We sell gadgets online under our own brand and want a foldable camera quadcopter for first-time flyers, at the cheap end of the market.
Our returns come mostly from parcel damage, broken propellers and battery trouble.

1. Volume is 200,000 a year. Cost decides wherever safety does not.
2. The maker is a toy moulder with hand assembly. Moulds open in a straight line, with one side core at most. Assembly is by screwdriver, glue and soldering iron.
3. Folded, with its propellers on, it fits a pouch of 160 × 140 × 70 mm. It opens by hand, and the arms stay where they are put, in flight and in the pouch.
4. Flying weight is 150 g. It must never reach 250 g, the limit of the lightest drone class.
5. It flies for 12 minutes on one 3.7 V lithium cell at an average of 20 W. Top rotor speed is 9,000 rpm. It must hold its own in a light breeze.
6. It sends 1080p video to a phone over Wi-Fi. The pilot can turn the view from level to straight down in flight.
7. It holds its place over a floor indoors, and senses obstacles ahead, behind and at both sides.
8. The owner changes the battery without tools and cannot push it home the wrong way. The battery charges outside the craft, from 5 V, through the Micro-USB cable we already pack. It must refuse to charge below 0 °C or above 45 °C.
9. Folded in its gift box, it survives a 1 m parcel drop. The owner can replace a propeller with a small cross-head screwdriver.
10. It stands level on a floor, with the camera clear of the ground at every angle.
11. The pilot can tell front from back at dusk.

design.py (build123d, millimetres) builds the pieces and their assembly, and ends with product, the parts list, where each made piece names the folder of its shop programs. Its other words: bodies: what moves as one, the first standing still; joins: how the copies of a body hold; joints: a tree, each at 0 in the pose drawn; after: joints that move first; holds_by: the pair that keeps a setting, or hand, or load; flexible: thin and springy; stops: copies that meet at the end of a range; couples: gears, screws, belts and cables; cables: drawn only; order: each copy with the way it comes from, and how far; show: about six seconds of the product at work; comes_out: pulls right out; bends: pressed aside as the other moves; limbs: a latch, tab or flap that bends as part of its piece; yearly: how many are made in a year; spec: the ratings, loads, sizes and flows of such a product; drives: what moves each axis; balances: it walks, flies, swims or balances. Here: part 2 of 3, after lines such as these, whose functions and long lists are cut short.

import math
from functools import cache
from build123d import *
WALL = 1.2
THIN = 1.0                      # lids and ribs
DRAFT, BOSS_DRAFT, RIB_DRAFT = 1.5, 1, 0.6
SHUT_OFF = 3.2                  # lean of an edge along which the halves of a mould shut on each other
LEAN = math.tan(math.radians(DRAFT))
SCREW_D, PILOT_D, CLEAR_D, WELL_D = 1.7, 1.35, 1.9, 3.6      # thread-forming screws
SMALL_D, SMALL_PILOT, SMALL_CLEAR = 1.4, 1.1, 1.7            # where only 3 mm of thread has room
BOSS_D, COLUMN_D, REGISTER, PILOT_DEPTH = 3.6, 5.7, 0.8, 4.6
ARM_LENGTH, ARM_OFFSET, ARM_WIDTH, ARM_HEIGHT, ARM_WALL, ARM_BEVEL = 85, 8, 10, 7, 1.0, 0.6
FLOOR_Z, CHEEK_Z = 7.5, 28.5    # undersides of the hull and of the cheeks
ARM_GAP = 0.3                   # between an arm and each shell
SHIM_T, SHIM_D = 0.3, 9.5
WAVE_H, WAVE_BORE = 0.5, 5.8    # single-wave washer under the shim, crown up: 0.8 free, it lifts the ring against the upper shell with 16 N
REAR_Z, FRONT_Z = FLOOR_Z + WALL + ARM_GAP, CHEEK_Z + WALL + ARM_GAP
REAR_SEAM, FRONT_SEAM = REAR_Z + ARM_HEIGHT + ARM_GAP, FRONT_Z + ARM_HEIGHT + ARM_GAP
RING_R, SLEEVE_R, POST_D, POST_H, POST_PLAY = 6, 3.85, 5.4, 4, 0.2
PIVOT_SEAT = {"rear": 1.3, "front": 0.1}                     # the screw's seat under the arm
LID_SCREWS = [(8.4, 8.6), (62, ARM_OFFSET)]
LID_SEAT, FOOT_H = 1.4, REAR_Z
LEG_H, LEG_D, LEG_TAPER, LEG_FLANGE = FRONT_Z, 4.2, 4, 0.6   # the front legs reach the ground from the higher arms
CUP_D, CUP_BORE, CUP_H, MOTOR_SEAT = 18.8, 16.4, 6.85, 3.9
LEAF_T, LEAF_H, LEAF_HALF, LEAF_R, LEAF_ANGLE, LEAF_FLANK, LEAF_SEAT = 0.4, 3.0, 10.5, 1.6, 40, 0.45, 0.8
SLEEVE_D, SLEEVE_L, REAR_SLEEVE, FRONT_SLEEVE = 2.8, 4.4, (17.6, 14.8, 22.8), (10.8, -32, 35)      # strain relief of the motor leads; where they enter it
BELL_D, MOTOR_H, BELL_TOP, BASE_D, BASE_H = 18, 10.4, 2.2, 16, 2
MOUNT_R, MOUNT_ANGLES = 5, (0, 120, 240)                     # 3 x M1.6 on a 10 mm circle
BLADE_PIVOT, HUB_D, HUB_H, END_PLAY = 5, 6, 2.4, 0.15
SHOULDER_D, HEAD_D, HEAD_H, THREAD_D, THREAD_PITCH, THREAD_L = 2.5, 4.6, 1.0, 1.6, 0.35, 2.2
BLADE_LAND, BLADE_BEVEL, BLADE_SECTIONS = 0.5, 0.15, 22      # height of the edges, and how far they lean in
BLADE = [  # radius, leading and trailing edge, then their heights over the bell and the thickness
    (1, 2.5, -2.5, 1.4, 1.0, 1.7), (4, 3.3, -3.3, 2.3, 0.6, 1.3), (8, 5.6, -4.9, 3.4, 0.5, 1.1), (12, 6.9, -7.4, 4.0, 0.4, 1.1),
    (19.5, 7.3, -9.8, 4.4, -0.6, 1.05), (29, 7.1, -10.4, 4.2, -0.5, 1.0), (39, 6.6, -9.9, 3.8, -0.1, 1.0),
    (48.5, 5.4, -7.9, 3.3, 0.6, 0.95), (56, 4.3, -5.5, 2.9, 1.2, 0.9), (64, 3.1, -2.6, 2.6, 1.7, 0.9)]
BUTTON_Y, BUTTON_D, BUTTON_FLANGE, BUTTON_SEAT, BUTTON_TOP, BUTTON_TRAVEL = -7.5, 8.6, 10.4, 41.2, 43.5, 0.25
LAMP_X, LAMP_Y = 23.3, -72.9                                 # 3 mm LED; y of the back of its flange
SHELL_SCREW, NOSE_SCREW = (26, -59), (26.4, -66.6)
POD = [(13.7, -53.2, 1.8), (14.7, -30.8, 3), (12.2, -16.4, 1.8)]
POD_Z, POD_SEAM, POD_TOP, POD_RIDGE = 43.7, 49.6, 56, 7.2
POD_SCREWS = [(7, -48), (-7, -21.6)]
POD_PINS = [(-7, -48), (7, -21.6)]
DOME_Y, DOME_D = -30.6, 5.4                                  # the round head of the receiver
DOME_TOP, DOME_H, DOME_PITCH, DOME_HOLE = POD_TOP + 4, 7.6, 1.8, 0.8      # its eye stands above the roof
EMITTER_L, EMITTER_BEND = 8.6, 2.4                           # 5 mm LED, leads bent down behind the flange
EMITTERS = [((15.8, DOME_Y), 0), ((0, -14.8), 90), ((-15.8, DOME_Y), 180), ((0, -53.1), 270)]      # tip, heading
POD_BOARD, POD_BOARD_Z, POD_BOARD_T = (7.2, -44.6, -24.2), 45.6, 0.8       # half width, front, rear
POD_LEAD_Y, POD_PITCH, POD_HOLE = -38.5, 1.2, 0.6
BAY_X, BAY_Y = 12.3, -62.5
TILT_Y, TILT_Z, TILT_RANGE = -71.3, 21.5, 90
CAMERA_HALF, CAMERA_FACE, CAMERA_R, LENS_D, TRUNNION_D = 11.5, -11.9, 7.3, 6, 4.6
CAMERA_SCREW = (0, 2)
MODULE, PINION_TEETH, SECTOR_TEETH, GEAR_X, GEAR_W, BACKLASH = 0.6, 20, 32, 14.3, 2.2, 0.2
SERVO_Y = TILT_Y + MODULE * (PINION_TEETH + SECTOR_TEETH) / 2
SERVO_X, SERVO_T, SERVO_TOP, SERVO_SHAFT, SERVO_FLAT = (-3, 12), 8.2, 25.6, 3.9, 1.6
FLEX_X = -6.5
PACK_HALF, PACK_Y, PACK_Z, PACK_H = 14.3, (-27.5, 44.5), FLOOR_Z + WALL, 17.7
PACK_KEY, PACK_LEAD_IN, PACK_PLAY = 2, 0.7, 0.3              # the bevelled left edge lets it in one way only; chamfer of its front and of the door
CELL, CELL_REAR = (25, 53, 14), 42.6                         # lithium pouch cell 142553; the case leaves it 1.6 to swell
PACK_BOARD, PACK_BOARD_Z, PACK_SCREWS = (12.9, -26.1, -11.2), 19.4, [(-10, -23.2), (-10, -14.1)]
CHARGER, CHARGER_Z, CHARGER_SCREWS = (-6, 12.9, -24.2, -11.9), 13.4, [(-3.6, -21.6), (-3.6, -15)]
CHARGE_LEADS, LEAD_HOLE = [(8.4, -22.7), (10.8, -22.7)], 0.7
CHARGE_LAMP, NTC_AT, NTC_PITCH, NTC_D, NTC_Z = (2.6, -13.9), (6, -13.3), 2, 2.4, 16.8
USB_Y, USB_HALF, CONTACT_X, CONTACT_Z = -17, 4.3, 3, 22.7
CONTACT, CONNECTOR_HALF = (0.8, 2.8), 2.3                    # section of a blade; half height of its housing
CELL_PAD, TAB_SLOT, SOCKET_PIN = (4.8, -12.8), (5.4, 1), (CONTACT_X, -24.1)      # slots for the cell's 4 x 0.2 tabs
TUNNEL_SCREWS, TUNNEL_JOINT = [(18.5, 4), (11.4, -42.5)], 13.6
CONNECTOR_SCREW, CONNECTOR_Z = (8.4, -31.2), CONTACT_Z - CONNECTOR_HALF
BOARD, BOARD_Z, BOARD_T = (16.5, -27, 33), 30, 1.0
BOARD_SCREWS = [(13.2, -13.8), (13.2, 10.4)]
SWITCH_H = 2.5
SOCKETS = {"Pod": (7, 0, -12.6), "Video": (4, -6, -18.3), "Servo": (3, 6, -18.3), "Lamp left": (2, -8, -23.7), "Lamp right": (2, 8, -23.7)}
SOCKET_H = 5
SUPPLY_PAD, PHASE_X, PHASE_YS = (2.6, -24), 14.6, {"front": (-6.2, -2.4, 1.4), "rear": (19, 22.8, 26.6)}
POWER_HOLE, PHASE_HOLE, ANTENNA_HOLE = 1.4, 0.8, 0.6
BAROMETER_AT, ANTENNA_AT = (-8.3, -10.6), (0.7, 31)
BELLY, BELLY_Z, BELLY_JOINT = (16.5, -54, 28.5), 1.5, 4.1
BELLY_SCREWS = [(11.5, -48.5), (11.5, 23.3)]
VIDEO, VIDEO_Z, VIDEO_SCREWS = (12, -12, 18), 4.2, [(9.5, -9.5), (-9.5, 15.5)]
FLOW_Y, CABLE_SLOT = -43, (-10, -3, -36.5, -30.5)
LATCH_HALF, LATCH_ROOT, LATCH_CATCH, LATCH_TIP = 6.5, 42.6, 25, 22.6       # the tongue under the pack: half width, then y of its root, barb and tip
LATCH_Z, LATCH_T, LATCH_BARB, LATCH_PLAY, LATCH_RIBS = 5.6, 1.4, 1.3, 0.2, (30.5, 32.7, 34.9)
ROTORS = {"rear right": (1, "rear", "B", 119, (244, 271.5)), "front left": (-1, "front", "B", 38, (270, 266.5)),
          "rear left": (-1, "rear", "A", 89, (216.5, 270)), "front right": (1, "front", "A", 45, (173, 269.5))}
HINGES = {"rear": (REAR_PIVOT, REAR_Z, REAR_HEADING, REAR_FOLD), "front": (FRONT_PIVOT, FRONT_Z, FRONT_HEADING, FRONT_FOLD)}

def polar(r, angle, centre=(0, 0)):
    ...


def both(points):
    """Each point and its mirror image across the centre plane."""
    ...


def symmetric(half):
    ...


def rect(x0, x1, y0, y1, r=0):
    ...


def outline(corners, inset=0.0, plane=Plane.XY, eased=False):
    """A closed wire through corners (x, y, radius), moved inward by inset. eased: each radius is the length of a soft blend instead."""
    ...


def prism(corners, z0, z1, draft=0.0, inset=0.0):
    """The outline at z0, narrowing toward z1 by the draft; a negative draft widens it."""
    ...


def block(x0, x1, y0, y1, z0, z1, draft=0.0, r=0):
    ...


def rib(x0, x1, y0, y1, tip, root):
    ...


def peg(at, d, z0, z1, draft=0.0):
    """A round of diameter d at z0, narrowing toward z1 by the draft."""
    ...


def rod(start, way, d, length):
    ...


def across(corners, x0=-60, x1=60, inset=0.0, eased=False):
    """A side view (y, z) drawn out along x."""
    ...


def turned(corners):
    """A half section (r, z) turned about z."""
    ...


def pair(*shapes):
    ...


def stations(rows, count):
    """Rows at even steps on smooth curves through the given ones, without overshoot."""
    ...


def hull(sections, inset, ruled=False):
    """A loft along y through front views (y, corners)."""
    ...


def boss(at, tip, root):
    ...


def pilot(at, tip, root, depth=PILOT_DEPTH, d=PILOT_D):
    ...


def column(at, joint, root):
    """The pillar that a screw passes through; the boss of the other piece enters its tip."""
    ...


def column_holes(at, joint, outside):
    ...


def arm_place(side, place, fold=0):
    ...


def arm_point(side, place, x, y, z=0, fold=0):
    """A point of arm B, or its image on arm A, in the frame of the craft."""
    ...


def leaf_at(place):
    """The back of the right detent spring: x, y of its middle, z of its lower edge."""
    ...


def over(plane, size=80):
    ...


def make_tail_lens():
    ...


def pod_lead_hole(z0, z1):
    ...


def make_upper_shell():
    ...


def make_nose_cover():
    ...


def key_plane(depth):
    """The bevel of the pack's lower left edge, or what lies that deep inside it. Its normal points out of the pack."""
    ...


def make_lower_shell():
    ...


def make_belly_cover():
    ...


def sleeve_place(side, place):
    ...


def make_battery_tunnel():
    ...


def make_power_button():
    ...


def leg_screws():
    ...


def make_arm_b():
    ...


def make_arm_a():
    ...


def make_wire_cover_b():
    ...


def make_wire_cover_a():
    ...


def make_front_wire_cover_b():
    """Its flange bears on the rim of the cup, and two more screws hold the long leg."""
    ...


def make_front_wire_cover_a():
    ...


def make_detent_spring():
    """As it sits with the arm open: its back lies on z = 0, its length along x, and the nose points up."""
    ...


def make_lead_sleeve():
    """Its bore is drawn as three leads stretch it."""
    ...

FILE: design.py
def make_hinge_shim():
    with BuildPart() as shim:
        Cylinder(SHIM_D / 2, SHIM_T, align=(Align.CENTER, Align.CENTER, Align.MIN))
        Hole(POST_D / 2 + 0.1)
    return shim.part


def make_wave_washer():
    with BuildPart() as washer:
        Cylinder(SHIM_D / 2, WAVE_H, align=(Align.CENTER, Align.CENTER, Align.MIN))
        Hole(WAVE_BORE / 2)
    return washer.part


# ================================================================ blades
def blade_line(row, lift=0.0, swell=0.0):
    """Control points of the cambered chord from leading to trailing edge."""
    r, lead, trail, high, low, _ = row
    camber = 0.045 * (lead - trail) * min(1, r / 16)
    return [Vector(r, lead + (trail - lead) * s, high + (low - high) * s + lift + bulge * (camber + swell)) for s, bulge in ((0, 0), (0.15, 1.15), (0.6, 0.85), (1, 0))]


@cache
def make_blade_b():
    """It turns anticlockwise, seen from above."""
    sections = []
    for row in stations(BLADE, BLADE_SECTIONS):
        swell = (row[5] - BLADE_LAND) / 1.5
        top, bottom = blade_line((row[0], row[1] - BLADE_BEVEL, row[2] + BLADE_BEVEL, *row[3:]), BLADE_LAND / 2, swell), blade_line(row, -BLADE_LAND / 2, -swell)
        sections.append(Wire([Edge.make_bezier(*top), Edge.make_line(top[-1], bottom[-1]), Edge.make_bezier(*bottom[::-1]), Edge.make_line(bottom[0], top[0])]))
    tip, lead, trail = BLADE[-1][:3]
    with BuildPart() as blade:
        add(Solid.make_loft(sections))
        add(prism([(-5, -20), (tip - 12, -20), (tip - 0.1, trail + 0.3, 1.5), (tip - 0.1, lead - 0.1, 1.5), (tip - 8, 20), (-5, 20)], -2, 6, DRAFT, -4 * LEAN), mode=Mode.INTERSECT)
        add(turned([(0, 0), (HUB_D / 2 - 0.04, 0), (HUB_D / 2, 1), (HUB_D / 2 - 0.05, HUB_H), (0, HUB_H)]))  # the hub, drafted both ways from the parting
        add([peg((0, 0), SHOULDER_D + 0.2, -1, 5), peg((0, 0), HEAD_D + 0.5, HUB_H, 5)], mode=Mode.SUBTRACT)
    return blade.part


def make_blade_a():
    with BuildPart() as blade:
        add(make_blade_b())
        mirror(about=Plane.XZ, mode=Mode.REPLACE)
    return blade.part


def cross(span, slot):
    arm = [(span / 2, -slot / 2), (span / 2, slot / 2), (slot / 2, slot / 2)]
    return [(x * c - y * s, x * s + y * c) for c, s in ((1, 0), (0, 1), (-1, 0), (0, -1)) for x, y in arm]


def blade_screw_profile(thread_d):
    """z = 0 is the shoulder, which bottoms on the bell."""
    neck, under = (THREAD_D - 0.65 * THREAD_PITCH) / 2, HUB_H + END_PLAY
    thread = [(thread_d / 2, -THREAD_L + 0.2), (thread_d / 2, -THREAD_PITCH), (neck, -THREAD_PITCH)] if thread_d / 2 > neck else [(neck, -THREAD_L + 0.1)]
    return [(0, -THREAD_L), (neck - 0.1, -THREAD_L), *thread, (neck, 0), (SHOULDER_D / 2, 0), (SHOULDER_D / 2, under), (HEAD_D / 2, under),
            (HEAD_D / 2, under + HEAD_H - 0.25), (HEAD_D / 2 - 0.3, under + HEAD_H), (0, under + HEAD_H)]


RECESS, RECESS_DEPTH = cross(2.2, 0.55), 0.9


def make_blade_screw():
    top = HUB_H + END_PLAY + HEAD_H
    with BuildPart() as screw:
        add(turned(blade_screw_profile(THREAD_D)))
        add(prism(RECESS, top - RECESS_DEPTH, top), mode=Mode.SUBTRACT)
    return screw.part


# ================================================================ the bought 1503 outrunner; z = 0 is the face that it is screwed on
STATOR_D, STATOR_Z, STATOR_H, TUBE_D, SHAFT_D, BEARING, BEARING_ZS = 15, 3.7, 3, 6.2, 2, (5, 2.5), (0.5, 5.1)
AIR_GAP, MAGNET_T, MAGNET_GAP, OVERHANG = 0.2, 0.5, 1.1, 0.4      # twelve magnets, which stand out past each end of the stator
MAGNET_Z = (STATOR_Z - OVERHANG, STATOR_Z + STATOR_H + OVERHANG)
FLUX_RING_R, FLUX_RING_TOP, SPIGOT_T = STATOR_D / 2 + AIR_GAP + MAGNET_T, 7.6, 0.4      # bore and top of the steel ring behind them; the bell's spigot in it


def make_motor_base():
    with BuildPart() as base:
        add(turned([(BEARING[0] / 2, 0), (BASE_D / 2, 0), (BASE_D / 2, BASE_H), (TUBE_D / 2 + 0.3, BASE_H), (TUBE_D / 2 + 0.3, STATOR_Z), (TUBE_D / 2, STATOR_Z), (TUBE_D / 2, 7.6),
                    (BEARING[0] / 2, 7.6), (BEARING[0] / 2, BEARING_ZS[1]), (2, BEARING_ZS[1]), (2, BEARING_ZS[0] + BEARING[1]), (BEARING[0] / 2, BEARING_ZS[0] + BEARING[1])]))
        add([peg(polar(MOUNT_R, a), THREAD_D, -1, BASE_H + 0.1) for a in MOUNT_ANGLES], mode=Mode.SUBTRACT)
    return base.part


def make_motor_stator():
    with BuildPart() as core:
        with BuildSketch(Plane.XY.offset(STATOR_Z)):
            Circle(STATOR_D / 2)
            Circle(STATOR_D / 2 - 0.6, mode=Mode.SUBTRACT)
            with PolarLocations(STATOR_D / 2, 9, 20):
                Rectangle(2, 1.1, mode=Mode.SUBTRACT)
            with PolarLocations(5.3, 9):
                Rectangle(3.7, 1.3)
            Circle(3.9)
            Circle(TUBE_D / 2, mode=Mode.SUBTRACT)
        extrude(amount=STATOR_H)
    return core.part


def make_motor_winding():
    coil = across(rect(-1.4, 1.4, STATOR_Z - 1, STATOR_Z + STATOR_H + 1, 1), 4.1, 6.6) - across(rect(-0.65, 0.65, STATOR_Z, STATOR_Z + STATOR_H), 3, 8)
    with BuildPart() as winding:
        with PolarLocations(0, 9):
            add(coil)
        add(turned(rect(4.3, 4.9, STATOR_Z - 1.3, STATOR_Z - 0.7)))
    return winding.part


def make_motor_bearing():
    with BuildPart() as bearing:
        add(turned(rect(SHAFT_D / 2 + 0.02, BEARING[0] / 2, 0, BEARING[1])))
        add([turned(rect(1.4, 2.1, z, z + 0.2)) for z in (0, BEARING[1] - 0.2)], mode=Mode.SUBTRACT)
    return bearing.part


def make_motor_shaft():
    with BuildPart() as shaft:  # with its clip under the lower bearing
        add(turned([(0, -0.5), (SHAFT_D / 2, -0.5), (SHAFT_D / 2, 0.1), (1.7, 0.1), (1.7, 0.45), (SHAFT_D / 2, 0.45), (SHAFT_D / 2, MOTOR_H - 0.2), (SHAFT_D / 2 - 0.2, MOTOR_H), (0, MOTOR_H)]))
    return shaft.part


def make_motor_bell():
    r, under = BELL_D / 2, MOTOR_H - BELL_TOP
    with BuildPart() as bell:
        add(turned([(SHAFT_D / 2, 7.65), (1.5, 7.65), (1.9, under), (FLUX_RING_R - SPIGOT_T, under), (FLUX_RING_R - SPIGOT_T, MAGNET_Z[1]), (FLUX_RING_R, MAGNET_Z[1]),
                    (FLUX_RING_R, FLUX_RING_TOP), (r, FLUX_RING_TOP), (r, MOTOR_H - 0.7), (r - 0.9, MOTOR_H), (SHAFT_D / 2, MOTOR_H)]))
        with BuildSketch(Plane.XY.offset(under)) as windows:
            Circle(7.3)
            Circle(3.1, mode=Mode.SUBTRACT)
            Rectangle(BELL_D, 3.4, mode=Mode.SUBTRACT)
            Rectangle(2.4, BELL_D, mode=Mode.SUBTRACT)
            fillet(windows.vertices(), 0.55)
        extrude(amount=BELL_TOP, mode=Mode.SUBTRACT)
        add([peg(at, THREAD_D, under, MOTOR_H) for at in both([(BLADE_PIVOT, 0)])], mode=Mode.SUBTRACT)
    return bell.part


def make_motor_flux_ring():
    """The steel skirt of the bell, which closes the flux behind the magnets."""
    with BuildPart() as ring:
        add(turned(rect(FLUX_RING_R, BELL_D / 2, MAGNET_Z[0], FLUX_RING_TOP)))
    return ring.part


def make_motor_magnets():
    with BuildPart() as magnets:
        add(turned(rect(STATOR_D / 2 + AIR_GAP, FLUX_RING_R, *MAGNET_Z)))
        with Locations((0, 0, STATOR_Z + STATOR_H / 2)):
            with PolarLocations(STATOR_D / 2 + AIR_GAP, 12):
                Box(2 * (MAGNET_T - 0.12), MAGNET_GAP, 5, mode=Mode.SUBTRACT)
    return magnets.part


# ================================================================ obstacle pod
@cache
def pod_form(inset):
    def roof(y, facet, drop, side):
        return y, symmetric([(side + 3, 44), (side + 0.6, POD_TOP - 4.2), (side - 1.4, POD_TOP - 1.9, 2.2), (facet, POD_TOP - drop), (POD_RIDGE, POD_TOP)])

    (x0, front, _), (x1, middle, _), (x2, rear, _) = POD
    with BuildPart() as form:
        add(hull([roof(rear + 1, 7.5, 0.2, x2), roof(middle, 9.1, 1.1, x1), roof(front - 1, 7.6, 0.25, x0)], inset, ruled=True))
        add(prism(symmetric(POD), POD_SEAM - inset, 58, 3, inset * 0.95), mode=Mode.INTERSECT)
        add(across([(front - 2, 42), (rear + 2, 42), (rear + 2, POD_TOP - 3.4), (rear - 2.4, POD_TOP + 1), (front + 4.4, POD_TOP + 1), (front - 2, POD_TOP - 2.9)], inset=inset), mode=Mode.INTERSECT)
    return form.part


def emitter_place(tip, heading):
    return Location((*polar(-EMITTER_L, heading, tip), POD_SEAM), heading)


def emitter_windows():
    return [emitter_place(*e) * rod((1.1, 0, 0), (1, 0, 0), 5.15, 9) for e in EMITTERS]


def emitter_leads(tip, heading):
    """Where cathode and anode enter the pod board."""
    return [tuple((emitter_place(tip, heading) * Pos(-EMITTER_BEND, y)).position)[:2] for y in (-1.27, 1.27)]


POD_JOINT = POD_Z + 2.8


def receiver_bore():
    return peg((0, DOME_Y), DOME_D + 0.15, POD_TOP, POD_BOARD_Z, -RIB_DRAFT)


def make_pod_cover():
    with BuildPart() as cover:
        add(pod_form(0))
        add([pod_form(1.1), *emitter_windows()], mode=Mode.SUBTRACT)
        add(peg((0, DOME_Y), DOME_D + 2.3, POD_BOARD_Z + POD_BOARD_T, POD_TOP - 0.5, -RIB_DRAFT))  # the well that screens the receiver from the emitters stands on the board
        add(receiver_bore(), mode=Mode.SUBTRACT)
        add([boss(at, POD_JOINT, POD_TOP - 0.5) & block(-20, 20, -60, 0, 40, POD_SEAM + 1).fuse(pod_form(0.5)) for at in POD_SCREWS])
        add([pilot(at, POD_JOINT, 60) for at in POD_SCREWS], mode=Mode.SUBTRACT)
    return cover.part


def pod_tray(inset):
    return prism(symmetric(POD), POD_SEAM + inset, POD_Z + inset, 4, inset * 0.95)


def make_pod_base():
    half, front, rear = POD_BOARD
    with BuildPart() as base:
        add(pod_tray(0))
        add(pod_tray(1.1), mode=Mode.SUBTRACT)
        add([column(at, POD_JOINT, POD_Z + 0.5) for at in POD_SCREWS] + [peg(at, 2, POD_Z - 1.1, POD_Z + 0.3) for at in POD_PINS])
        add(pair(block(half - 1, half + 1.1, front + 4, front + 7, POD_Z + 0.5, POD_BOARD_Z + POD_BOARD_T), block(half - 1, half + 1.1, rear - 4, rear - 2, POD_Z + 0.5, POD_BOARD_Z + POD_BOARD_T)))
        add(block(-half - 0.1, half + 0.1, front + 2, rear - 1.5, POD_BOARD_Z, POD_BOARD_Z + 2), mode=Mode.SUBTRACT)
        add([*emitter_windows(), pod_lead_hole(POD_Z - 1, POD_Z + 1.2)], mode=Mode.SUBTRACT)
        add([hole for at in POD_SCREWS for hole in (column_holes(at, POD_JOINT, 0)[0], peg(at, CLEAR_D, POD_Z - 1, POD_JOINT + 0.1))], mode=Mode.SUBTRACT)
    return base.part


def receiver_leads():
    return [(k * DOME_PITCH, DOME_Y) for k in (-1, 0, 1)]


def make_receiver():
    r, foot = DOME_D / 2, DOME_TOP - DOME_H
    with BuildPart() as receiver:
        add(peg((0, DOME_Y), DOME_D, foot, DOME_TOP - r))
        with Locations((0, DOME_Y, DOME_TOP - r)):
            Sphere(r, arc_size1=0, align=None)
        add([block(x - 0.25, x + 0.25, y - 0.2, y + 0.2, POD_BOARD_Z - 0.5, foot) for x, y in receiver_leads()])
    return receiver.part


def make_emitter():
    """A 5 mm LED along +x from the back of its flange."""
    drop = POD_BOARD_Z - POD_SEAM - 0.5
    with BuildPart() as led:
        add([rod((0, 0, 0), (1, 0, 0), 5.8, 1), rod((0, 0, 0), (1, 0, 0), 5, EMITTER_L - 2.5)])
        with Locations(Location((EMITTER_L - 2.5, 0, 0), (0, 90, 0))):
            Sphere(2.5, arc_size1=0, align=None)
        for y in (-1.27, 1.27):
            add([block(-EMITTER_BEND, 0.2, y - 0.25, y + 0.25, -0.25, 0.25), block(-EMITTER_BEND - 0.25, -EMITTER_BEND + 0.25, y - 0.25, y + 0.25, drop, 0.25)])
    return led.part


def pod_board_plan():
    half, front, rear = POD_BOARD
    return symmetric([(3.6, front), (half, front + 3.4), (half, rear - 1.6), (3.6, rear)])


def pod_lead_holes():
    poles = SOCKETS["Pod"][0]
    return [(POD_PITCH * (k - (poles - 1) / 2), POD_LEAD_Y) for k in range(poles)]


def make_pod_board():
    with BuildPart() as board:
        add(prism(pod_board_plan(), 0, POD_BOARD_T))
        add([peg(at, 0.9, -1, 2) for e in EMITTERS for at in emitter_leads(*e)] + [peg(at, POD_HOLE, -1, 2) for at in pod_lead_holes()], mode=Mode.SUBTRACT)
        add([peg(at, DOME_HOLE, -1, 2) for at in receiver_leads()], mode=Mode.SUBTRACT)
    return board.part


# ================================================================ camera; its origin lies on the tilt axis
def camera_plan():
    return symmetric([(7.4, CAMERA_FACE, 2), (CAMERA_HALF, -3.6, 6), (CAMERA_HALF, CAMERA_R + 0.5)])


def camera_form(inset, way):
    side = [(CAMERA_FACE - 1, -3), (CAMERA_FACE - 1, 4.9), (-2.2, CAMERA_R, 6), (CAMERA_R - 0.4, CAMERA_R, 6.2), (CAMERA_R + 0.15, -3)]
    return prism(camera_plan(), -way * inset, way * 9, DRAFT, inset) & across([(y, way * z, *r) for y, z, *r in side], inset=inset)


def camera_openings():
    return [rod((0, CAMERA_FACE - 1, 0), (0, 1, 0), LENS_D + 0.2, 2.5), block(FLEX_X - 3, FLEX_X + 3, CAMERA_R - 2, CAMERA_R + 1, -0.6, 0.6)]


MODULE_Y, KEY_FLAT, COLLAR_X = CAMERA_FACE + 3.3, 1.65, BAY_X - 0.05


def camera_half(way):
    collar = rod((CAMERA_HALF - 0.9, 0, 0), (1, 0, 0), TRUNNION_D + 2.4, COLLAR_X - CAMERA_HALF + 0.9) & block(0, 20, -5, 5, 0, way * 5)
    with BuildPart() as cradle:  # pocket for the 8 x 8 module
        add(block(-5.15, 5.15, CAMERA_FACE + 0.6, MODULE_Y + 4.2, way * 1.2, way * 8, -RIB_DRAFT))
        add(camera_form(0.5, way), mode=Mode.INTERSECT)
        add([block(-4.1, 4.1, MODULE_Y - 0.05, MODULE_Y + 3.15, way * 4.05, 0), block(-3.1, 3.1, CAMERA_FACE, MODULE_Y + 1, way * 3.1, 0)], mode=Mode.SUBTRACT)
    with BuildPart() as half:
        add(camera_form(0, way))
        add(camera_form(1.15, way), mode=Mode.SUBTRACT)
        add([*pair(collar), cradle.part])
        add(camera_openings(), mode=Mode.SUBTRACT)
    return half.part


def sector_pilot(length=PILOT_DEPTH + 0.1):
    return rod((GEAR_X + GEAR_W - PILOT_DEPTH, 0, 0), (1, 0, 0), PILOT_D, length)


def make_camera_top():
    with BuildPart() as top:
        add(camera_half(1))
        add(pair(rod((COLLAR_X, 0, 0), (1, 0, 0), TRUNNION_D, GEAR_X - 0.1 - COLLAR_X)))
        add(rod((GEAR_X - 0.1, 0, 0), (1, 0, 0), TRUNNION_D - 0.4, GEAR_W + 0.1) & block(0, 20, -5, 5, -KEY_FLAT, KEY_FLAT))
        add(boss(CAMERA_SCREW, -REGISTER, CAMERA_R) & camera_form(0.5, 1).fuse(block(-5, 5, -2, 6, -2, 1)))
        add([pilot(CAMERA_SCREW, -REGISTER, 9), sector_pilot()], mode=Mode.SUBTRACT)
    return top.part


def make_camera_bottom():
    with BuildPart() as bottom:
        add(camera_half(-1))
        add(column(CAMERA_SCREW, -REGISTER, -CAMERA_R) & camera_form(0.5, -1))
        add(column_holes(CAMERA_SCREW, -REGISTER, -9), mode=Mode.SUBTRACT)
    return bottom.part


def make_camera_module():
    """The lens looks along +z from the front of the 8 x 8 holder."""
    with BuildPart() as module:
        add([block(-4, 4, -4, 4, -3, 0), peg((0, 0), LENS_D, 0, 2.5)])
        add(peg((0, 0), 1.8, 2, 2.6, -55), mode=Mode.SUBTRACT)
    return module.part


def gear_teeth(teeth, numbers):
    """The outline points of involute teeth, one list of flanks; tooth 0 points along +x."""
    r, pressure = MODULE * teeth / 2, math.radians(20)
    base, root, tip = r * math.cos(pressure), r - 1.25 * MODULE, r + MODULE
    involute = lambda a: math.tan(a) - a
    half = lambda q: math.degrees((math.pi * MODULE - BACKLASH) / (4 * r) + involute(pressure) - involute(math.acos(min(1, base / q))))
    radii = [root, *[max(base, root + 0.2) + (tip - max(base, root + 0.2)) * k / 4 for k in range(5)]]
    return [[polar(q, 360 * n / teeth + side * half(q)) for q in radii[::-side]] for n in numbers for side in (-1, 1)]


def gear_sketch(flanks, closing=()):
    with BuildSketch() as sketch:
        with BuildLine():
            for flank, following in zip(flanks, [*flanks[1:], None]):
                Spline(*flank)
                Polyline(flank[-1], *([following[0]] if following else [*closing, flanks[0][0]]))
        make_face()
    return sketch.sketch


def make_tilt_pinion():
    with BuildPart() as pinion:
        extrude(gear_sketch(gear_teeth(PINION_TEETH, range(PINION_TEETH))), amount=GEAR_W)
        add(peg((0, 0), 7, 0, GEAR_W + THIN))
        add([peg((0, 0), SERVO_SHAFT + 0.1, -1, GEAR_W) & block(-3, SERVO_FLAT + 0.05, -3, 3, -1, 4), peg((0, 0), CLEAR_D, 0, 4)], mode=Mode.SUBTRACT)
    return pinion.part


def make_tilt_sector():
    with BuildPart() as wheel:
        extrude(gear_sketch(gear_teeth(SECTOR_TEETH, range(-9, 2)), [polar(3, 75), polar(3, 195)]), amount=GEAR_W)
        add(peg((0, 0), 7, 0, GEAR_W + THIN))
        add([peg((0, 0), TRUNNION_D - 0.3, -1, GEAR_W) & block(-3, 3, -KEY_FLAT - 0.05, KEY_FLAT + 0.05, -1, 4), peg((0, 0), CLEAR_D, 0, 4)], mode=Mode.SUBTRACT)
    return wheel.part


def make_servo_case():
    with BuildPart() as case:
        add(block(*SERVO_X, -SERVO_T / 2, SERVO_T / 2, PACK_Z - TILT_Z, SERVO_TOP - TILT_Z, r=0.6))
        add(rod((SERVO_X[1], 0, 0), (1, 0, 0), 7, 1.6))
        add(rod((SERVO_X[1] - 2, 0, 0), (1, 0, 0), SERVO_SHAFT + 0.1, 5), mode=Mode.SUBTRACT)
    return case.part


def make_servo_shaft():
    with BuildPart() as shaft:
        add(peg((0, 0), SERVO_SHAFT, SERVO_X[1] - 1.95 - GEAR_X, GEAR_W))
        add([block(SERVO_FLAT, 3, -2, 2, -0.2, 4), pilot((0, 0), GEAR_W, 0)], mode=Mode.SUBTRACT)
    return shaft.part


PACK_RIM, PACK_WALL, PACK_FLOOR = PACK_Z + PACK_H - THIN, 1.05, 1.1


def pack_form(inset):
    return prism(rect(-PACK_HALF, PACK_HALF, *PACK_Y, 1.8), PACK_RIM + inset, PACK_Z + inset * PACK_FLOOR / PACK_WALL, 0.5, inset) - over(key_plane(inset))


def pack_notches():
    """For the contact block and for the Micro-USB B socket."""
    top = PACK_RIM + 1
    return [block(-6.2, 6.2, PACK_Y[0] - 1, PACK_Y[0] + 1.6, PACK_BOARD_Z + 0.8, top, -SHUT_OFF), block(PACK_HALF - 1.3, PACK_HALF + 1, USB_Y - USB_HALF, USB_Y + USB_HALF, CHARGER_Z + 0.5, top, -SHUT_OFF)]


def pack_lead_in(z, way):
    """The chamfer of the pack's front edge at the height z; the pack lies above (1) or below (-1) it."""
    y = PACK_Y[0] + PACK_LEAD_IN
    return across([(y + 0.5, z - way * 0.5), (y - 1, z + way), (y - 1.2, z - way * 0.5)], -PACK_HALF - 0.5, PACK_HALF + 0.5)


def latch_keel():
    """The tongue with its barb and thumb ribs, and the ridge that the thumb pulls on, before the gap above the tongue is cut."""
    rear, barb = PACK_Y[1] - 0.3, LATCH_Z - LATCH_BARB
    ribs = [(y + u, LATCH_Z - v) for y in LATCH_RIBS[::-1] for u, v in ((0.6, 0), (0.4, 0.5), (-0.4, 0.5), (-0.6, 0))]
    side = [(rear, PACK_Z + 0.5), (rear - 0.1, BELLY_Z, 0.5), (LATCH_ROOT + 0.1, BELLY_Z, 0.5), (LATCH_ROOT, LATCH_Z, 0.6), *ribs, (LATCH_CATCH, LATCH_Z), (LATCH_CATCH, barb),
            (LATCH_CATCH - 0.5, barb), (LATCH_TIP, LATCH_Z + 0.2), (LATCH_TIP, PACK_Z + 0.5)]
    return across(side) & block(-LATCH_HALF, LATCH_HALF, 0, 50, PACK_Z + 0.5, 0, BOSS_DRAFT)


def latch_gap(reach=PACK_HALF + 1):
    """The room that the tongue bends into, until its tip meets the floor of the case. It widens toward the right, where a side core draws out."""
    corners = [(LATCH_TIP - 1, LATCH_Z + LATCH_T), (LATCH_ROOT, LATCH_Z + LATCH_T, 0.6), (LATCH_ROOT, PACK_Z, 0.6), (LATCH_TIP - 1, PACK_Z)]
    left, taper = -LATCH_HALF - 0.1, math.tan(math.radians(0.52))
    return Solid.make_loft([outline(corners, (left - x) * taper, Plane.YZ.offset(x)) for x in (left, reach)], ruled=True)


def make_battery_case():
    wall_y = CELL_REAR - CELL[1] - 0.3
    with BuildPart() as case:
        add([pack_form(0), latch_keel()])
        add([pack_form(PACK_WALL), *pack_notches(), latch_gap(), pack_lead_in(PACK_Z, 1)], mode=Mode.SUBTRACT)
        add(rib(-PACK_HALF + 0.6, PACK_HALF - 0.6, wall_y - 0.95, wall_y, PACK_BOARD_Z, PACK_Z + 0.5) & pack_form(0.5))
        add(block(NTC_AT[0] - NTC_D, NTC_AT[0] + NTC_D, wall_y - 2, wall_y + 1, NTC_Z - NTC_D, PACK_RIM, -RIB_DRAFT), mode=Mode.SUBTRACT)  # the thermistor reaches the cell through it
        add([boss(at, PACK_BOARD_Z, PACK_Z + 0.5) for at in PACK_SCREWS] + [rib(9, 10, PACK_Y[0] + 0.8, CHARGER[2] - 0.3, PACK_BOARD_Z, PACK_Z + 0.5)])
        add([boss(at, CHARGER_Z, PACK_Z + 0.5) for at in CHARGER_SCREWS] + [rib(12, PACK_HALF - 0.6, CHARGER[2], CHARGER[2] + THIN, CHARGER_Z, PACK_Z + 0.5)])
        add([pilot(at, CHARGER_Z, 0, CHARGER_Z - PACK_Z - PACK_FLOOR, SMALL_PILOT) for at in CHARGER_SCREWS], mode=Mode.SUBTRACT)
        add(peg(CHARGE_LAMP, 2, PACK_Z - 1, PACK_Z + 2), mode=Mode.SUBTRACT)  # the charge lamp shines through it
        x, y = PACK_SCREWS[1]
        add(rib(x - 0.5, x + 0.5, y, wall_y - 0.5, PACK_BOARD_Z, PACK_Z + 0.5))
        add([hole for at in PACK_SCREWS for hole in (pilot(at, PACK_BOARD_Z, 0), peg(at, PILOT_D, PACK_BOARD_Z - PILOT_DEPTH, PACK_Z + PACK_FLOOR, BOSS_DRAFT))], mode=Mode.SUBTRACT)
    return case.part


def make_battery_lid():
    plan, inner = rect(-PACK_HALF, PACK_HALF, *PACK_Y, 2.6), PACK_WALL + 0.1
    with BuildPart() as lid:
        add(prism(plan, PACK_RIM - 0.55, PACK_RIM, 0, inner))  # the step that locates it in the case; it keeps clear of the cell's flat top
        add([prism(plan, PACK_RIM - 1, PACK_RIM, 0, inner + 1.1), block(-6.5, 6.5, PACK_Y[0], PACK_Y[0] + 4, PACK_RIM - 1, PACK_RIM),
             block(-10.5, 10.5, CELL_REAR - 2, PACK_Y[1], PACK_RIM - 1, PACK_RIM)], mode=Mode.SUBTRACT)
        add(prism(rect(-PACK_HALF, PACK_HALF, *PACK_Y, 1.8), PACK_RIM, PACK_RIM + THIN))
        add(pack_lead_in(PACK_RIM + THIN, -1), mode=Mode.SUBTRACT)
        add(rib(PACK_HALF - 1.12, PACK_HALF - 0.15, USB_Y - USB_HALF - 0.05, USB_Y + USB_HALF + 0.05, CHARGER_Z + 4.4, PACK_RIM + 0.5))  # closes the notch over the USB socket
    return lid.part


def make_thermistor():
    """A bead on two legs. The origin lies between their holes in the charging board."""
    reach, z = CELL_REAR - CELL[1] - NTC_AT[1], NTC_Z - CHARGER_Z
    with BuildPart() as bead:
        add(block(-NTC_D / 2 - 0.2, NTC_D / 2 + 0.2, 0.5, reach, z - NTC_D / 2, z + NTC_D / 2))
        fillet(bead.edges().filter_by(Axis.Y), 1)
        for x in (-NTC_PITCH / 2, NTC_PITCH / 2):
            add([block(x - 0.2, x + 0.2, -0.2, 0.2, -0.5, z + 0.2), block(x - 0.2, x + 0.2, 0, 1, z - 0.2, z + 0.2)])
    return bead.part


def make_cell():
    with BuildPart() as cell:
        Box(*CELL, align=(Align.CENTER, Align.MAX, Align.MIN))
        fillet(cell.edges().filter_by(Axis.Y), 2.2)
    return cell.part


def pack_board_plan():
    half, front, rear = PACK_BOARD
    return rect(-half, half, front, rear, 1)


def make_battery_board():
    with BuildPart() as board:
        add(prism(pack_board_plan(), 0, BOARD_T))
        add([peg(at, 2, -1, 2) for at in PACK_SCREWS] + pair(peg(SOCKET_PIN, POWER_HOLE, -1, 2)) + [peg(at, LEAD_HOLE, -1, 2) for at in CHARGE_LEADS], mode=Mode.SUBTRACT)
        with BuildSketch():
            with Locations(*both([CELL_PAD])):
                SlotOverall(*TAB_SLOT)
        extrude(amount=BOARD_T, mode=Mode.SUBTRACT)
    return board.part


def thermistor_leads():
    return [(NTC_AT[0] + side * NTC_PITCH / 2, NTC_AT[1]) for side in (-1, 1)]


def make_charging_board():
    with BuildPart() as board:
        add(prism(rect(*CHARGER, 1), 0, BOARD_T))
        add([peg(at, SMALL_CLEAR, -1, 2) for at in CHARGER_SCREWS] + [peg(at, LEAD_HOLE, -1, 2) for at in CHARGE_LEADS + thermistor_leads()], mode=Mode.SUBTRACT)
    return board.part


def contact_blades(y0, y1):
    t, h = CONTACT
    return pair(block(CONTACT_X - t / 2, CONTACT_X + t / 2, y0, y1, CONTACT_Z - h / 2, CONTACT_Z + h / 2))


def make_battery_socket():
    with BuildPart() as socket:
        add(block(-6, 6, PACK_Y[0] + 0.1, PACK_Y[0] + 6, PACK_BOARD_Z + BOARD_T, CONTACT_Z + CONNECTOR_HALF))
        add(contact_blades(PACK_Y[0], PACK_Y[0] + 5), mode=Mode.SUBTRACT)
    return socket.part

def make_connector_body():
    x, y = CONNECTOR_SCREW
    with BuildPart() as body:
        add([block(-6, 6, y - 2.2, PACK_Y[0] - 0.3, CONNECTOR_Z, CONTACT_Z + CONNECTOR_HALF), block(-x - 2.1, x + 2.1, y - 2.2, y + 2.2, CONNECTOR_Z, CONNECTOR_Z + THIN, r=1)])
        add([*contact_blades(-40, -20), *pair(peg(CONNECTOR_SCREW, 2, 18, 24))], mode=Mode.SUBTRACT)
    return body.part


def make_connector_blade():
    t, h = CONTACT
    with BuildPart() as blade:
        add(block(-t / 2, t / 2, CONNECTOR_SCREW[1] - 4.5, PACK_Y[0] + 4.4, -h / 2, h / 2))
    return blade.part


def main_board_plan():
    half, front, rear = BOARD
    return symmetric([(half, front, 1.5), (half, rear - 3), (half - 3, rear)])


def make_main_board():
    with BuildPart() as board:
        add(prism(main_board_plan(), 0, BOARD_T))
        add([peg(at, SMALL_CLEAR, -1, 2) for at in both(BOARD_SCREWS)] + [peg(ANTENNA_AT, ANTENNA_HOLE, -1, 2)], mode=Mode.SUBTRACT)
        add(pair(peg(SUPPLY_PAD, POWER_HOLE, -1, 2), *[peg((PHASE_X, y), PHASE_HOLE, -1, 2) for ys in PHASE_YS.values() for y in ys]), mode=Mode.SUBTRACT)
    return board.part


def make_plug(poles):
    with BuildPart() as plug:
        add([block(-poles / 2 - 1, poles / 2 + 1, -1.45, 1.45, 0, SOCKET_H - 0.8), block(-poles / 2 - 0.5, poles / 2 + 0.5, -1, 1, 0, SOCKET_H)])
    return plug.part


def make_switch_body():
    with BuildPart() as body:
        add(block(-2.1, 2.1, -1.6, 1.6, 0, 1.5))
        add(peg((0, 0), 2.3, 1.1 - BUTTON_TRAVEL, 2), mode=Mode.SUBTRACT)
    return body.part


def make_switch_plunger():
    with BuildPart() as plunger:
        add(peg((0, 0), 2.2, 1.1, SWITCH_H))
    return plunger.part


FOAM = (5, 5, 3)


def make_barometer_foam():
    with BuildPart() as foam:
        with BuildSketch():
            RectangleRounded(*FOAM[:2], 1)
        extrude(amount=FOAM[2])
    return foam.part


def make_video_module():
    half, front, rear = VIDEO
    with BuildPart() as module:
        add([block(-half, half, front, rear, 0, 0.8, r=1), block(-7, 7, front + 9, rear - 5, -1.3, 0), block(-10.5, -3, front, front + 3.5, -1, 0), block(-2.5, 5, front, front + 3.5, -1, 0),
             block(-9, -3, front, front + 3.5, 0.8, 2.2), block(-3, 6, -2, 7, 0.8, 1.7)])
        add([peg(at, SMALL_CLEAR, -1, 2) for at in VIDEO_SCREWS], mode=Mode.SUBTRACT)
    return module.part


def make_flow_camera():
    with BuildPart() as module:
        add([block(-4, 4, -4, 4, -3, 0), peg((0, 0), LENS_D, 0, 2)])
        add(peg((0, 0), 1.4, 1.5, 2.1, -55), mode=Mode.SUBTRACT)
    return module.part


def make_lamp():
    with BuildPart() as led:
        add([block(-1.5, 1.5, -0.25, 0.25, -4, 0), peg((0, 0), 3.8, 0, 1), peg((0, 0), 3, 1, 3.66)])
        with Locations((0, 0, 3.66)):
            Sphere(1.5, arc_size1=0, align=None)
    return led.part


def make_screw(d, length, head_d, head_h, point):
    with BuildPart() as screw:
        add(turned([(0, -length), (0.15 if point > 1 else 0.6, -length), (d / 2, point - length), (d / 2, 0), (head_d / 2, 0), (head_d / 2, head_h * 0.55), (head_d / 3, head_h), (0, head_h)]))
        add(prism(cross(head_d / 2, 0.4), head_h - 0.7, head_h), mode=Mode.SUBTRACT)
    return screw.part


# ================================================================ places
def hinge_of(name):
    return ROTORS[name][:2]


def motor_place(name, turn=0.0):
    """On the floor of the arm's cup; the base is turned like the arm."""
    side, place = hinge_of(name)
    return Location(arm_point(side, place, ARM_LENGTH, ARM_OFFSET, MOTOR_SEAT), arm_heading(name) + turn)


def arm_heading(name):
    side, place = hinge_of(name)
    return HINGES[place][2] if side > 0 else 180 - HINGES[place][2]


def bell_place(name):
    return motor_place(name, ROTORS[name][3] - arm_heading(name))


def blade_place(name, k):
    x, y, z = motor_place(name).position
    return Location((*polar(BLADE_PIVOT, ROTORS[name][3] + 180 * k, (x, y)), z + MOTOR_H), ROTORS[name][4][k])


def leaf_place(side, place):
    x, y, z = leaf_at(place)
    return Plane((side * x, y, z + LEAF_H / 2), x_dir=(0, 1, 0), z_dir=(side, 0, 0)).location


def upward(x, y, z):
    """A screw that is driven from below."""
    return Location((x, y, z), (180, 0, 0))


def wrapped(angle):
    return (angle + 180) % 360 - 180


TILT = Pos(0, TILT_Y, TILT_Z)
BOARD_TOP = BOARD_Z + BOARD_T
ARMS_B, ARMS_A = list(ROTORS)[:2], list(ROTORS)[2:]

if __name__ == "__main__":
    arm_b, arm_a, blade_b, blade_a, wave = make_arm_b(), make_arm_a(), make_blade_b(), make_blade_a(), make_wave_washer()
    leaf, shim, blade_screw, emitter, lamp, contact = make_detent_spring(), make_hinge_shim(), make_blade_screw(), make_emitter(), make_lamp(), make_connector_blade()
    base, stator, winding, bearing = make_motor_base(), make_motor_stator(), make_motor_winding(), make_motor_bearing()
    shaft, bell, flux_ring, magnets, lamp_plug = make_motor_shaft(), make_motor_bell(), make_motor_flux_ring(), make_motor_magnets(), make_plug(2)
    medium, long = (make_screw(SCREW_D, length, 3.2, 1.41, 1.36) for length in (5, 8))
    short, motor_screw, sleeve = make_screw(SMALL_D, 4, 2.7, 1.16, 1.12), make_screw(THREAD_D, 3, 3.2, 1.3, 0.19), make_lead_sleeve()
    assembly = Compound(children=[
        Location() * make_lower_shell(),  # Lower shell-1
        Location() * make_upper_shell(),  # Upper shell-1
        Location() * make_nose_cover(),  # Nose cover-1
        Location() * make_tail_lens(),  # Tail lens-1
        Location() * make_belly_cover(),  # Belly cover-1
        Location() * make_battery_tunnel(),  # Battery tunnel-1
        Pos(0, BUTTON_Y) * make_power_button(),  # Power button-1
        *[arm_place(*hinge_of(n)) * arm_b for n in ARMS_B],  # Arm B
        *[arm_place(*hinge_of(n)) * arm_a for n in ARMS_A],  # Arm A
        arm_place(1, "rear") * make_wire_cover_b(),  # Wire cover B-1
        arm_place(-1, "rear") * make_wire_cover_a(),  # Wire cover A-1
        arm_place(-1, "front") * make_front_wire_cover_b(),  # Front wire cover B-1
        arm_place(1, "front") * make_front_wire_cover_a(),  # Front wire cover A-1
        *[arm_place(*hinge_of(n)) * Pos(0, 0, -ARM_GAP) * wave for n in ROTORS],  # Wave washer
        *[arm_place(*hinge_of(n)) * Pos(0, 0, WAVE_H - ARM_GAP) * shim for n in ROTORS],  # Hinge shim
        *[leaf_place(*hinge_of(n)) * leaf for n in ROTORS],  # Detent spring
        *[sleeve_place(*hinge_of(n)) * sleeve for n in ROTORS],  # Lead sleeve
        *[motor_place(n) * base for n in ROTORS],  # Motor base
        *[motor_place(n) * stator for n in ROTORS],  # Motor stator
        *[motor_place(n) * winding for n in ROTORS],  # Motor winding
        *[motor_place(n) * Pos(0, 0, z) * bearing for n in ROTORS for z in BEARING_ZS],  # Motor bearing
        *[bell_place(n) * shaft for n in ROTORS],  # Motor shaft
        *[bell_place(n) * bell for n in ROTORS],  # Motor bell
        *[bell_place(n) * flux_ring for n in ROTORS],  # Motor flux ring
        *[bell_place(n) * magnets for n in ROTORS],  # Motor magnets
        *[blade_place(n, k) * blade_b for n in ARMS_B for k in (0, 1)],  # Propeller blade B
        *[blade_place(n, k) * blade_a for n in ARMS_A for k in (0, 1)],  # Propeller blade A
        *[blade_place(n, k) * blade_screw for n in ROTORS for k in (0, 1)],  # Blade screw with nylon patch
        Location() * make_pod_base(),  # Pod base-1
        Location() * make_pod_cover(),  # Pod cover-1
        Location() * make_receiver(),  # Infrared receiver-1
        Pos(0, 0, POD_BOARD_Z) * make_pod_board(),  # Pod board-1
        *[emitter_place(*e) * emitter for e in EMITTERS],  # Infrared emitter
        TILT * make_camera_top(),  # Camera top-1
        TILT * make_camera_bottom(),  # Camera bottom-1
        TILT * Location((0, MODULE_Y, 0), (90, 0, 0)) * make_camera_module(),  # Camera module-1
        Plane((GEAR_X, TILT_Y, TILT_Z), x_dir=(0, 1, 0), z_dir=(1, 0, 0)).location * make_tilt_sector(),  # Tilt sector-1
        Plane((GEAR_X, SERVO_Y, TILT_Z), x_dir=(0, 1, 0), z_dir=(1, 0, 0)).location * Rot(0, 0, 180 / PINION_TEETH) * make_tilt_pinion(),  # Tilt pinion-1
        Pos(0, SERVO_Y, TILT_Z) * make_servo_case(),  # Servo case-1
        Plane((GEAR_X, SERVO_Y, TILT_Z), x_dir=(0, 1, 0), z_dir=(1, 0, 0)).location * Rot(0, 0, 180 / PINION_TEETH) * make_servo_shaft(),  # Servo shaft-1
        Location() * make_battery_case(),  # Battery case-1
        Location() * make_battery_lid(),  # Battery lid-1
        Pos(0, CELL_REAR, PACK_Z + PACK_FLOOR) * make_cell(),  # Battery cell-1
        Pos(0, 0, PACK_BOARD_Z) * make_battery_board(),  # Battery board-1
        Pos(0, 0, CHARGER_Z) * make_charging_board(),  # Charging board-1
        Pos(*NTC_AT, CHARGER_Z) * make_thermistor(),  # Cell thermistor-1
        Location() * make_battery_socket(),  # Battery socket-1
        Location() * make_connector_body(),  # Connector body-1
        *[Pos(x, 0, CONTACT_Z) * contact for x in (CONTACT_X, -CONTACT_X)],  # Connector contact
        Pos(0, 0, BOARD_Z) * make_main_board(),  # Main board-1
        Pos(0, BUTTON_Y, BOARD_TOP) * make_switch_body(),  # Switch body-1
        Pos(0, BUTTON_Y, BOARD_TOP) * make_switch_plunger(),  # Switch plunger-1
        Pos(*SOCKETS["Pod"][1:], BOARD_TOP) * make_plug(SOCKETS["Pod"][0]),  # Pod plug-1
        Pos(*SOCKETS["Video"][1:], BOARD_TOP) * make_plug(SOCKETS["Video"][0]),  # Video plug-1
        Pos(*SOCKETS["Servo"][1:], BOARD_TOP) * make_plug(SOCKETS["Servo"][0]),  # Servo plug-1
        *[Pos(*SOCKETS[n][1:], BOARD_TOP) * lamp_plug for n in ("Lamp right", "Lamp left")],  # Lamp plug
        Pos(*BAROMETER_AT, BOARD_TOP) * make_barometer_foam(),  # Barometer foam-1
        Pos(0, 0, VIDEO_Z) * make_video_module(),  # Video module-1
        upward(0, FLOW_Y, FLOOR_Z - 3) * make_flow_camera(),  # Flow camera-1
        *[Location((x, LAMP_Y, FRONT_SEAM), (90, 0, 90)) * lamp for x in (LAMP_X, -LAMP_X)],  # Headlamp
        *[motor_place(n) * upward(*polar(MOUNT_R, a), -WALL) * motor_screw for n in ROTORS for a in MOUNT_ANGLES],  # Motor screw with nylon patch
        *[upward(*arm_point(*hinge_of(n), *at, LID_SEAT)) * short for n in ROTORS for at in LID_SCREWS],  # Cover screw
        *[upward(*arm_point(side, "front", *at, -LEG_FLANGE)) * short for side in (-1, 1) for at in leg_screws()],  # Leg screw
        *[upward(*at, VIDEO_Z) * short for at in VIDEO_SCREWS],  # Video screw
        *[upward(*arm_point(*hinge_of(n), 0, 0, -PIVOT_SEAT[ROTORS[n][1]])) * long for n in ROTORS],  # Pivot screw
        *[upward(*at, POD_Z - WALL) * long for at in POD_SCREWS],  # Pod screw
        *[upward(*at, FRONT_SEAM - REGISTER - THIN) * medium for at in both([SHELL_SCREW, NOSE_SCREW])],  # Shell screw
        *[upward(*at, BELLY_JOINT - THIN) * medium for at in both(BELLY_SCREWS)],  # Belly screw
        *[Pos(*at, TUNNEL_JOINT + THIN) * medium for at in both(TUNNEL_SCREWS)],  # Tunnel screw
        *[upward(*at, CONNECTOR_Z) * medium for at in both([CONNECTOR_SCREW])],  # Connector screw
        *[Pos(*at, BOARD_TOP) * short for at in both(BOARD_SCREWS)],  # Board screw
        *[Pos(*at, PACK_BOARD_Z + BOARD_T) * medium for at in PACK_SCREWS],  # Battery screw
        *[Pos(*at, CHARGER_Z + BOARD_T) * short for at in CHARGER_SCREWS],  # Charger screw
        *[Location((GEAR_X + GEAR_W + THIN, y, TILT_Z), (0, 90, 0)) * medium for y in (TILT_Y, SERVO_Y)],  # Gear screw
        TILT * upward(*CAMERA_SCREW, -REGISTER - THIN) * medium,  # Camera screw-1
    ])


# ================================================================ wiring
def cable(d, colour, *stretches):
    """stretches: a body's name, then the points that the cable passes on that body."""
    points = [(body, Vector(p)) for body, *some in stretches for p in some]
    ways = [(b[1] - a[1]).normalized() for a, b in zip(points, points[1:])]
    ways = [ways[0], *[(u + v).normalized() for u, v in zip(ways, ways[1:])], ways[-1]]
    return {"d": d, "finish": f"{colour} plastic", "through": [[body, [round(v, 2) for v in p], [round(v, 3) for v in way]] for (body, p), way in zip(points, ways)]}


def phase_lead(name, k):
    """From the motor along the channel, round the pivot, out of the ring's window, through a loop that pays out the fold, and through the sleeve to its pad."""
    side, place = hinge_of(name)
    low, high, lane = 2.9 + 0.85 * k, 3.7 + 0.85 * k, ARM_OFFSET + 0.9 * (k - 1) - 0.2
    channel = [(ARM_LENGTH - BASE_D / 2, lane, 4.8), (ARM_LENGTH - 11, lane, 4.6), (LID_SCREWS[1][0] + 4, 5.3, low), (LID_SCREWS[1][0], 5.2, low), (40, 5.3, low), (16, 5.3, low + 0.3), (8.4, 4.9, high),
               *[(*polar(4.43, a), high) for a in (70, 100, 130, 160, 190)], (*polar(5.2, 210), high + 0.2), (*polar(7, 220), high + 0.6)]
    pad, (u, v) = PHASE_YS[place][k], polar(0.48, 210 - 120 * k)
    if place == "rear":
        x, y, z = REAR_SLEEVE
        lane, half = x + 0.85 * (k - 1), math.dist((x + u, y + v), (PHASE_X, pad)) / 2
        rise = [(20.2 + 0.3 * k, 15, 13.8 + 0.6 * k), *[(lane, *polar(3, a, (9.6, 17.2))) for a in (265, 220, 175, 130, 85)], (lane, y + v - 2.6, 20.3), (x + u, y + v - 0.7, z - 1.6), (x + u, y + v, z), (x + u, y + v, z + SLEEVE_L),
                *[(PHASE_X + (x + u - PHASE_X) * (1 + c) / 2, pad + (y + v - pad) * (1 + c) / 2, BOARD_TOP + 0.6 + min(half, 4) * s) for c, s in (polar(1, a) for a in range(0, 181, 30))]]
    else:
        x, y, z = FRONT_SLEEVE
        level = FRONT_Z + high + 0.6
        rise = [*[(*polar(2.6, a, (17.7, -31.6)), level) for a in (30, 80, 130, 180)], *[(*polar(2.6, a, (12.7, -36.2)), level) for a in (-5, -50, -95, -140, -185)], (x + v, y, z + u), (x + v, y + SLEEVE_L, z + u),
                (x + 1.2 + 0.4 * k, -24, 34.6 + 0.7 * k), (PHASE_X - 0.4, -16, 34.4 + 0.85 * k), *[(PHASE_X, *polar(3 + 0.85 * k, a, (pad - 3 - 0.85 * k, BOARD_TOP + 0.4))) for a in (90, 60, 30)]]
    return cable(0.8, ("red", "black", "white")[k], (f"{name} arm", *[arm_point(side, place, *p) for p in channel]), ("frame", *[(side * x, y, z) for x, y, z in (*rise, (PHASE_X, pad, BOARD_TOP))]))


def cores(socket, colours, *path):
    """One core from each pole of a plug; path: x of the middle, pitch, y, z."""
    poles, x, y = SOCKETS[socket]
    start = [(x, 1, y, BOARD_TOP + SOCKET_H), (x, 1, y - 0.3, BOARD_TOP + SOCKET_H + 1.2)]
    return [cable(0.55, colour, ("frame", *[(px + pitch * (k - (poles - 1) / 2), py, pz) for px, pitch, py, pz in (*start, *path)])) for k, colour in enumerate(colours)]


def lamp_lead(side, k):
    """The red core joins the anode to pole 1, which is the left one of both plugs."""
    x, y = SOCKETS["Lamp right"][1:]
    up, over_ = 1.25 - 2.5 * k, side * (k - 0.5)
    path = [(x + over_, y, BOARD_TOP + SOCKET_H), (x + over_, y - 0.5, 37.2), (x + over_, y - 3, 38.6), (8.3 + over_, -36, 38.6), (11.5 + over_, -52, 37), (17 + over_, -61, 37.3 + up / 2), (21.8, -66, FRONT_SEAM + up), (LAMP_X, LAMP_Y + 4, FRONT_SEAM + up)]
    return cable(0.55, ("red", "black")[k], ("frame", *[(side * x, y, z) for x, y, z in path]))


# Supply: VBAT 3.0 to 4.2 V, 5 A in hover, 15 A at full throttle and at most 18 A in a throttle step, from the cell through the battery board's 20 A fuse and
#   its protection, which cuts off above 39 A (31 A when hot), and through the blade connector, on 20 AWG leads; 3V3 at 0.15 A from the main board's current-limited
#   regulator, which the power button latches on; VSW, the switched cell voltage behind a 1.1 A resettable fuse, 0.7 A, for video module, servo and lamps.
# Charging: 5 V from the Micro-USB socket of the charging board, 0.3 A while the cell's thermistor reads 0 to 45 C, on two cores and through a 0.5 A resettable fuse
#   to the protected side of the battery board.
# Each motor: a three-phase bridge with its own controller, which runs on VBAT and sleeps when the craft is off; 1.6 A in hover, 3.6 A at full throttle and, by the controller's ramp, at most 4.2 A in a throttle step,
#   on three 28 AWG leads. No brake, no encoder.
# Tilt servo: VSW, ground and pulse on three cores. Video module: VSW, ground and a serial line on four; both cameras reach it on flat cables.
# Pod: 3V3, ground, the receiver's output and four emitter drives on seven cores. Each lamp: two cores. The stop button is on the handset.
CABLES = [
    *[phase_lead(n, k) for n in ROTORS for k in range(3)],
    *[cable(1.6, colour, ("frame", (s * CONTACT_X, CONNECTOR_SCREW[1] - 4.5, CONTACT_Z), *[(s * SUPPLY_PAD[0], *polar(6.9, a, (-36.6, CONTACT_Z + 6.9))) for a in (255, 215, 180, 145, 105)],
                          *[(s * SUPPLY_PAD[0], *polar(5.8, a, (SUPPLY_PAD[1] - 5.8, BOARD_TOP - 0.6))) for a in (80, 55, 30)], (s * SUPPLY_PAD[0], SUPPLY_PAD[1], BOARD_TOP))) for s, colour in ((1, "red"), (-1, "black"))],
    # the cell's flat tabs, by their thickness
    *[cable(0.4, "grey", ("battery", (s * CELL_PAD[0], CELL_REAR - CELL[1], 21.8), (s * CELL_PAD[0], -11.6, 21.5), (s * CELL_PAD[0], CELL_PAD[1], PACK_BOARD_Z + BOARD_T))) for s in (1, -1)],
    *[cable(0.6, colour, ("battery", (*at, CHARGER_Z + BOARD_T), (*at, PACK_BOARD_Z))) for at, colour in zip(CHARGE_LEADS, ("red", "black"))],
    *[lamp_lead(side, k) for side in (1, -1) for k in (0, 1)],
    # the pod's lead has a loop in the nose, so that it is plugged in while the upper shell is held 60 above its seat
    *cores("Pod", ("red", "black", "yellow", "white", "white", "white", "white"), (0, 0.9, -16, 38.5), (0, 0.7, -30, 38.5), (0, 0.7, -44, 38), (0, 0.7, -50, 34.6),
           *[(0, 0.7, *polar(3.2, a, (-56, 33.2))) for a in (-40, -90, -135, 180)], (0, 0.7, -58.6, 37.2), (0, 0.7, -55.5, 39.5), (0, 0.7, -49, 40.3), (0, 1, POD_LEAD_Y - 3, 40.8),
           (0, POD_PITCH, POD_LEAD_Y - 0.7, 41.8), (0, POD_PITCH, POD_LEAD_Y, 43.6), (0, POD_PITCH, POD_LEAD_Y, POD_BOARD_Z)),
    *cores("Servo", ("red", "black", "yellow"), (5.6, 0.7, -21.5, 38.8), (5.2, 0.7, -32, 38.4), (5.6, 0.7, -41, 33), (5.6, 0.7, -44, 26), (5.6, 0.7, -46.5, 19), (5.6, 0.7, SERVO_Y + SERVO_T / 2, 17)),
    *cores("Video", ("red", "black", "green", "white"), (-5.6, 0.7, -21.5, 38.8), (-5.2, 0.65, -32, 38.4), (-5.4, 0.65, -41, 33), (-5.4, 0.65, -43.5, 26), (-5.4, 0.65, -41.5, 16), (-5.4, 0.65, -35, 9.6),
           (-5.4, 0.65, -31.5, 6.6), (-5.6, 0.7, -24, 5.9), (-6, 1, VIDEO[1], VIDEO_Z + 1.5)),
    # the cameras' flat cables, by their thickness; the loop pays out the tilt
    cable(0.3, "orange", ("camera", (-3, TILT_Y + MODULE_Y + 3, TILT_Z), (-4.8, TILT_Y - 2.5, TILT_Z), (FLEX_X, TILT_Y + 3, TILT_Z), (FLEX_X, TILT_Y + CAMERA_R, TILT_Z)),
          ("frame", (FLEX_X, BAY_Y + 1, TILT_Z + 1), (FLEX_X, -59.5, 27), (FLEX_X, -58.8, 32), (FLEX_X, -56, 34), (FLEX_X, -53.2, 32), (FLEX_X, -52.6, 24), (-7.8, -48, 18), (-8, -39, 13), (-8.4, -34, 8), (-8, -28, 4.4), (-6.7, VIDEO[1], VIDEO_Z - 0.5))),
    cable(0.3, "orange", ("frame", (0, FLOW_Y + 4, FLOOR_Z - 1), (0, -30, 5.4), (1.2, VIDEO[1], VIDEO_Z - 0.5))),
    # two wire antennas, taped to the shells; their far ends are free
    cable(0.6, "grey", ("frame", (*ANTENNA_AT, BOARD_TOP), (ANTENNA_AT[0], ANTENNA_AT[1] + 0.6, 34), (0, ANTENNA_AT[1] - 1, 39), (0, 24, 40.8), (0, 8, 41.3))),
    cable(0.6, "grey", ("frame", (VIDEO[0], -4, VIDEO_Z + 0.4), (13.6, -7, 4.8), (13.8, -14, 4.8), (13.8, -34, 4.8))),
]

# ================================================================ product
MOTOR = "brushless outrunner motor 1503, 3400 rpm/V, 3.7 V 4.5 A, N38SH magnets, sensorless"
SERVO = "2 g micro servo with potentiometer, 180 deg, 3.7 V, 0.02 N m"
CONNECTOR = "battery blade connector, 2 poles, blades 2.8 x 0.8, 20 A"
SWITCH = "tactile switch 4.2 x 3.2 x 2.5, 1.6 N"
SHELL = "#2b2b2d plastic"
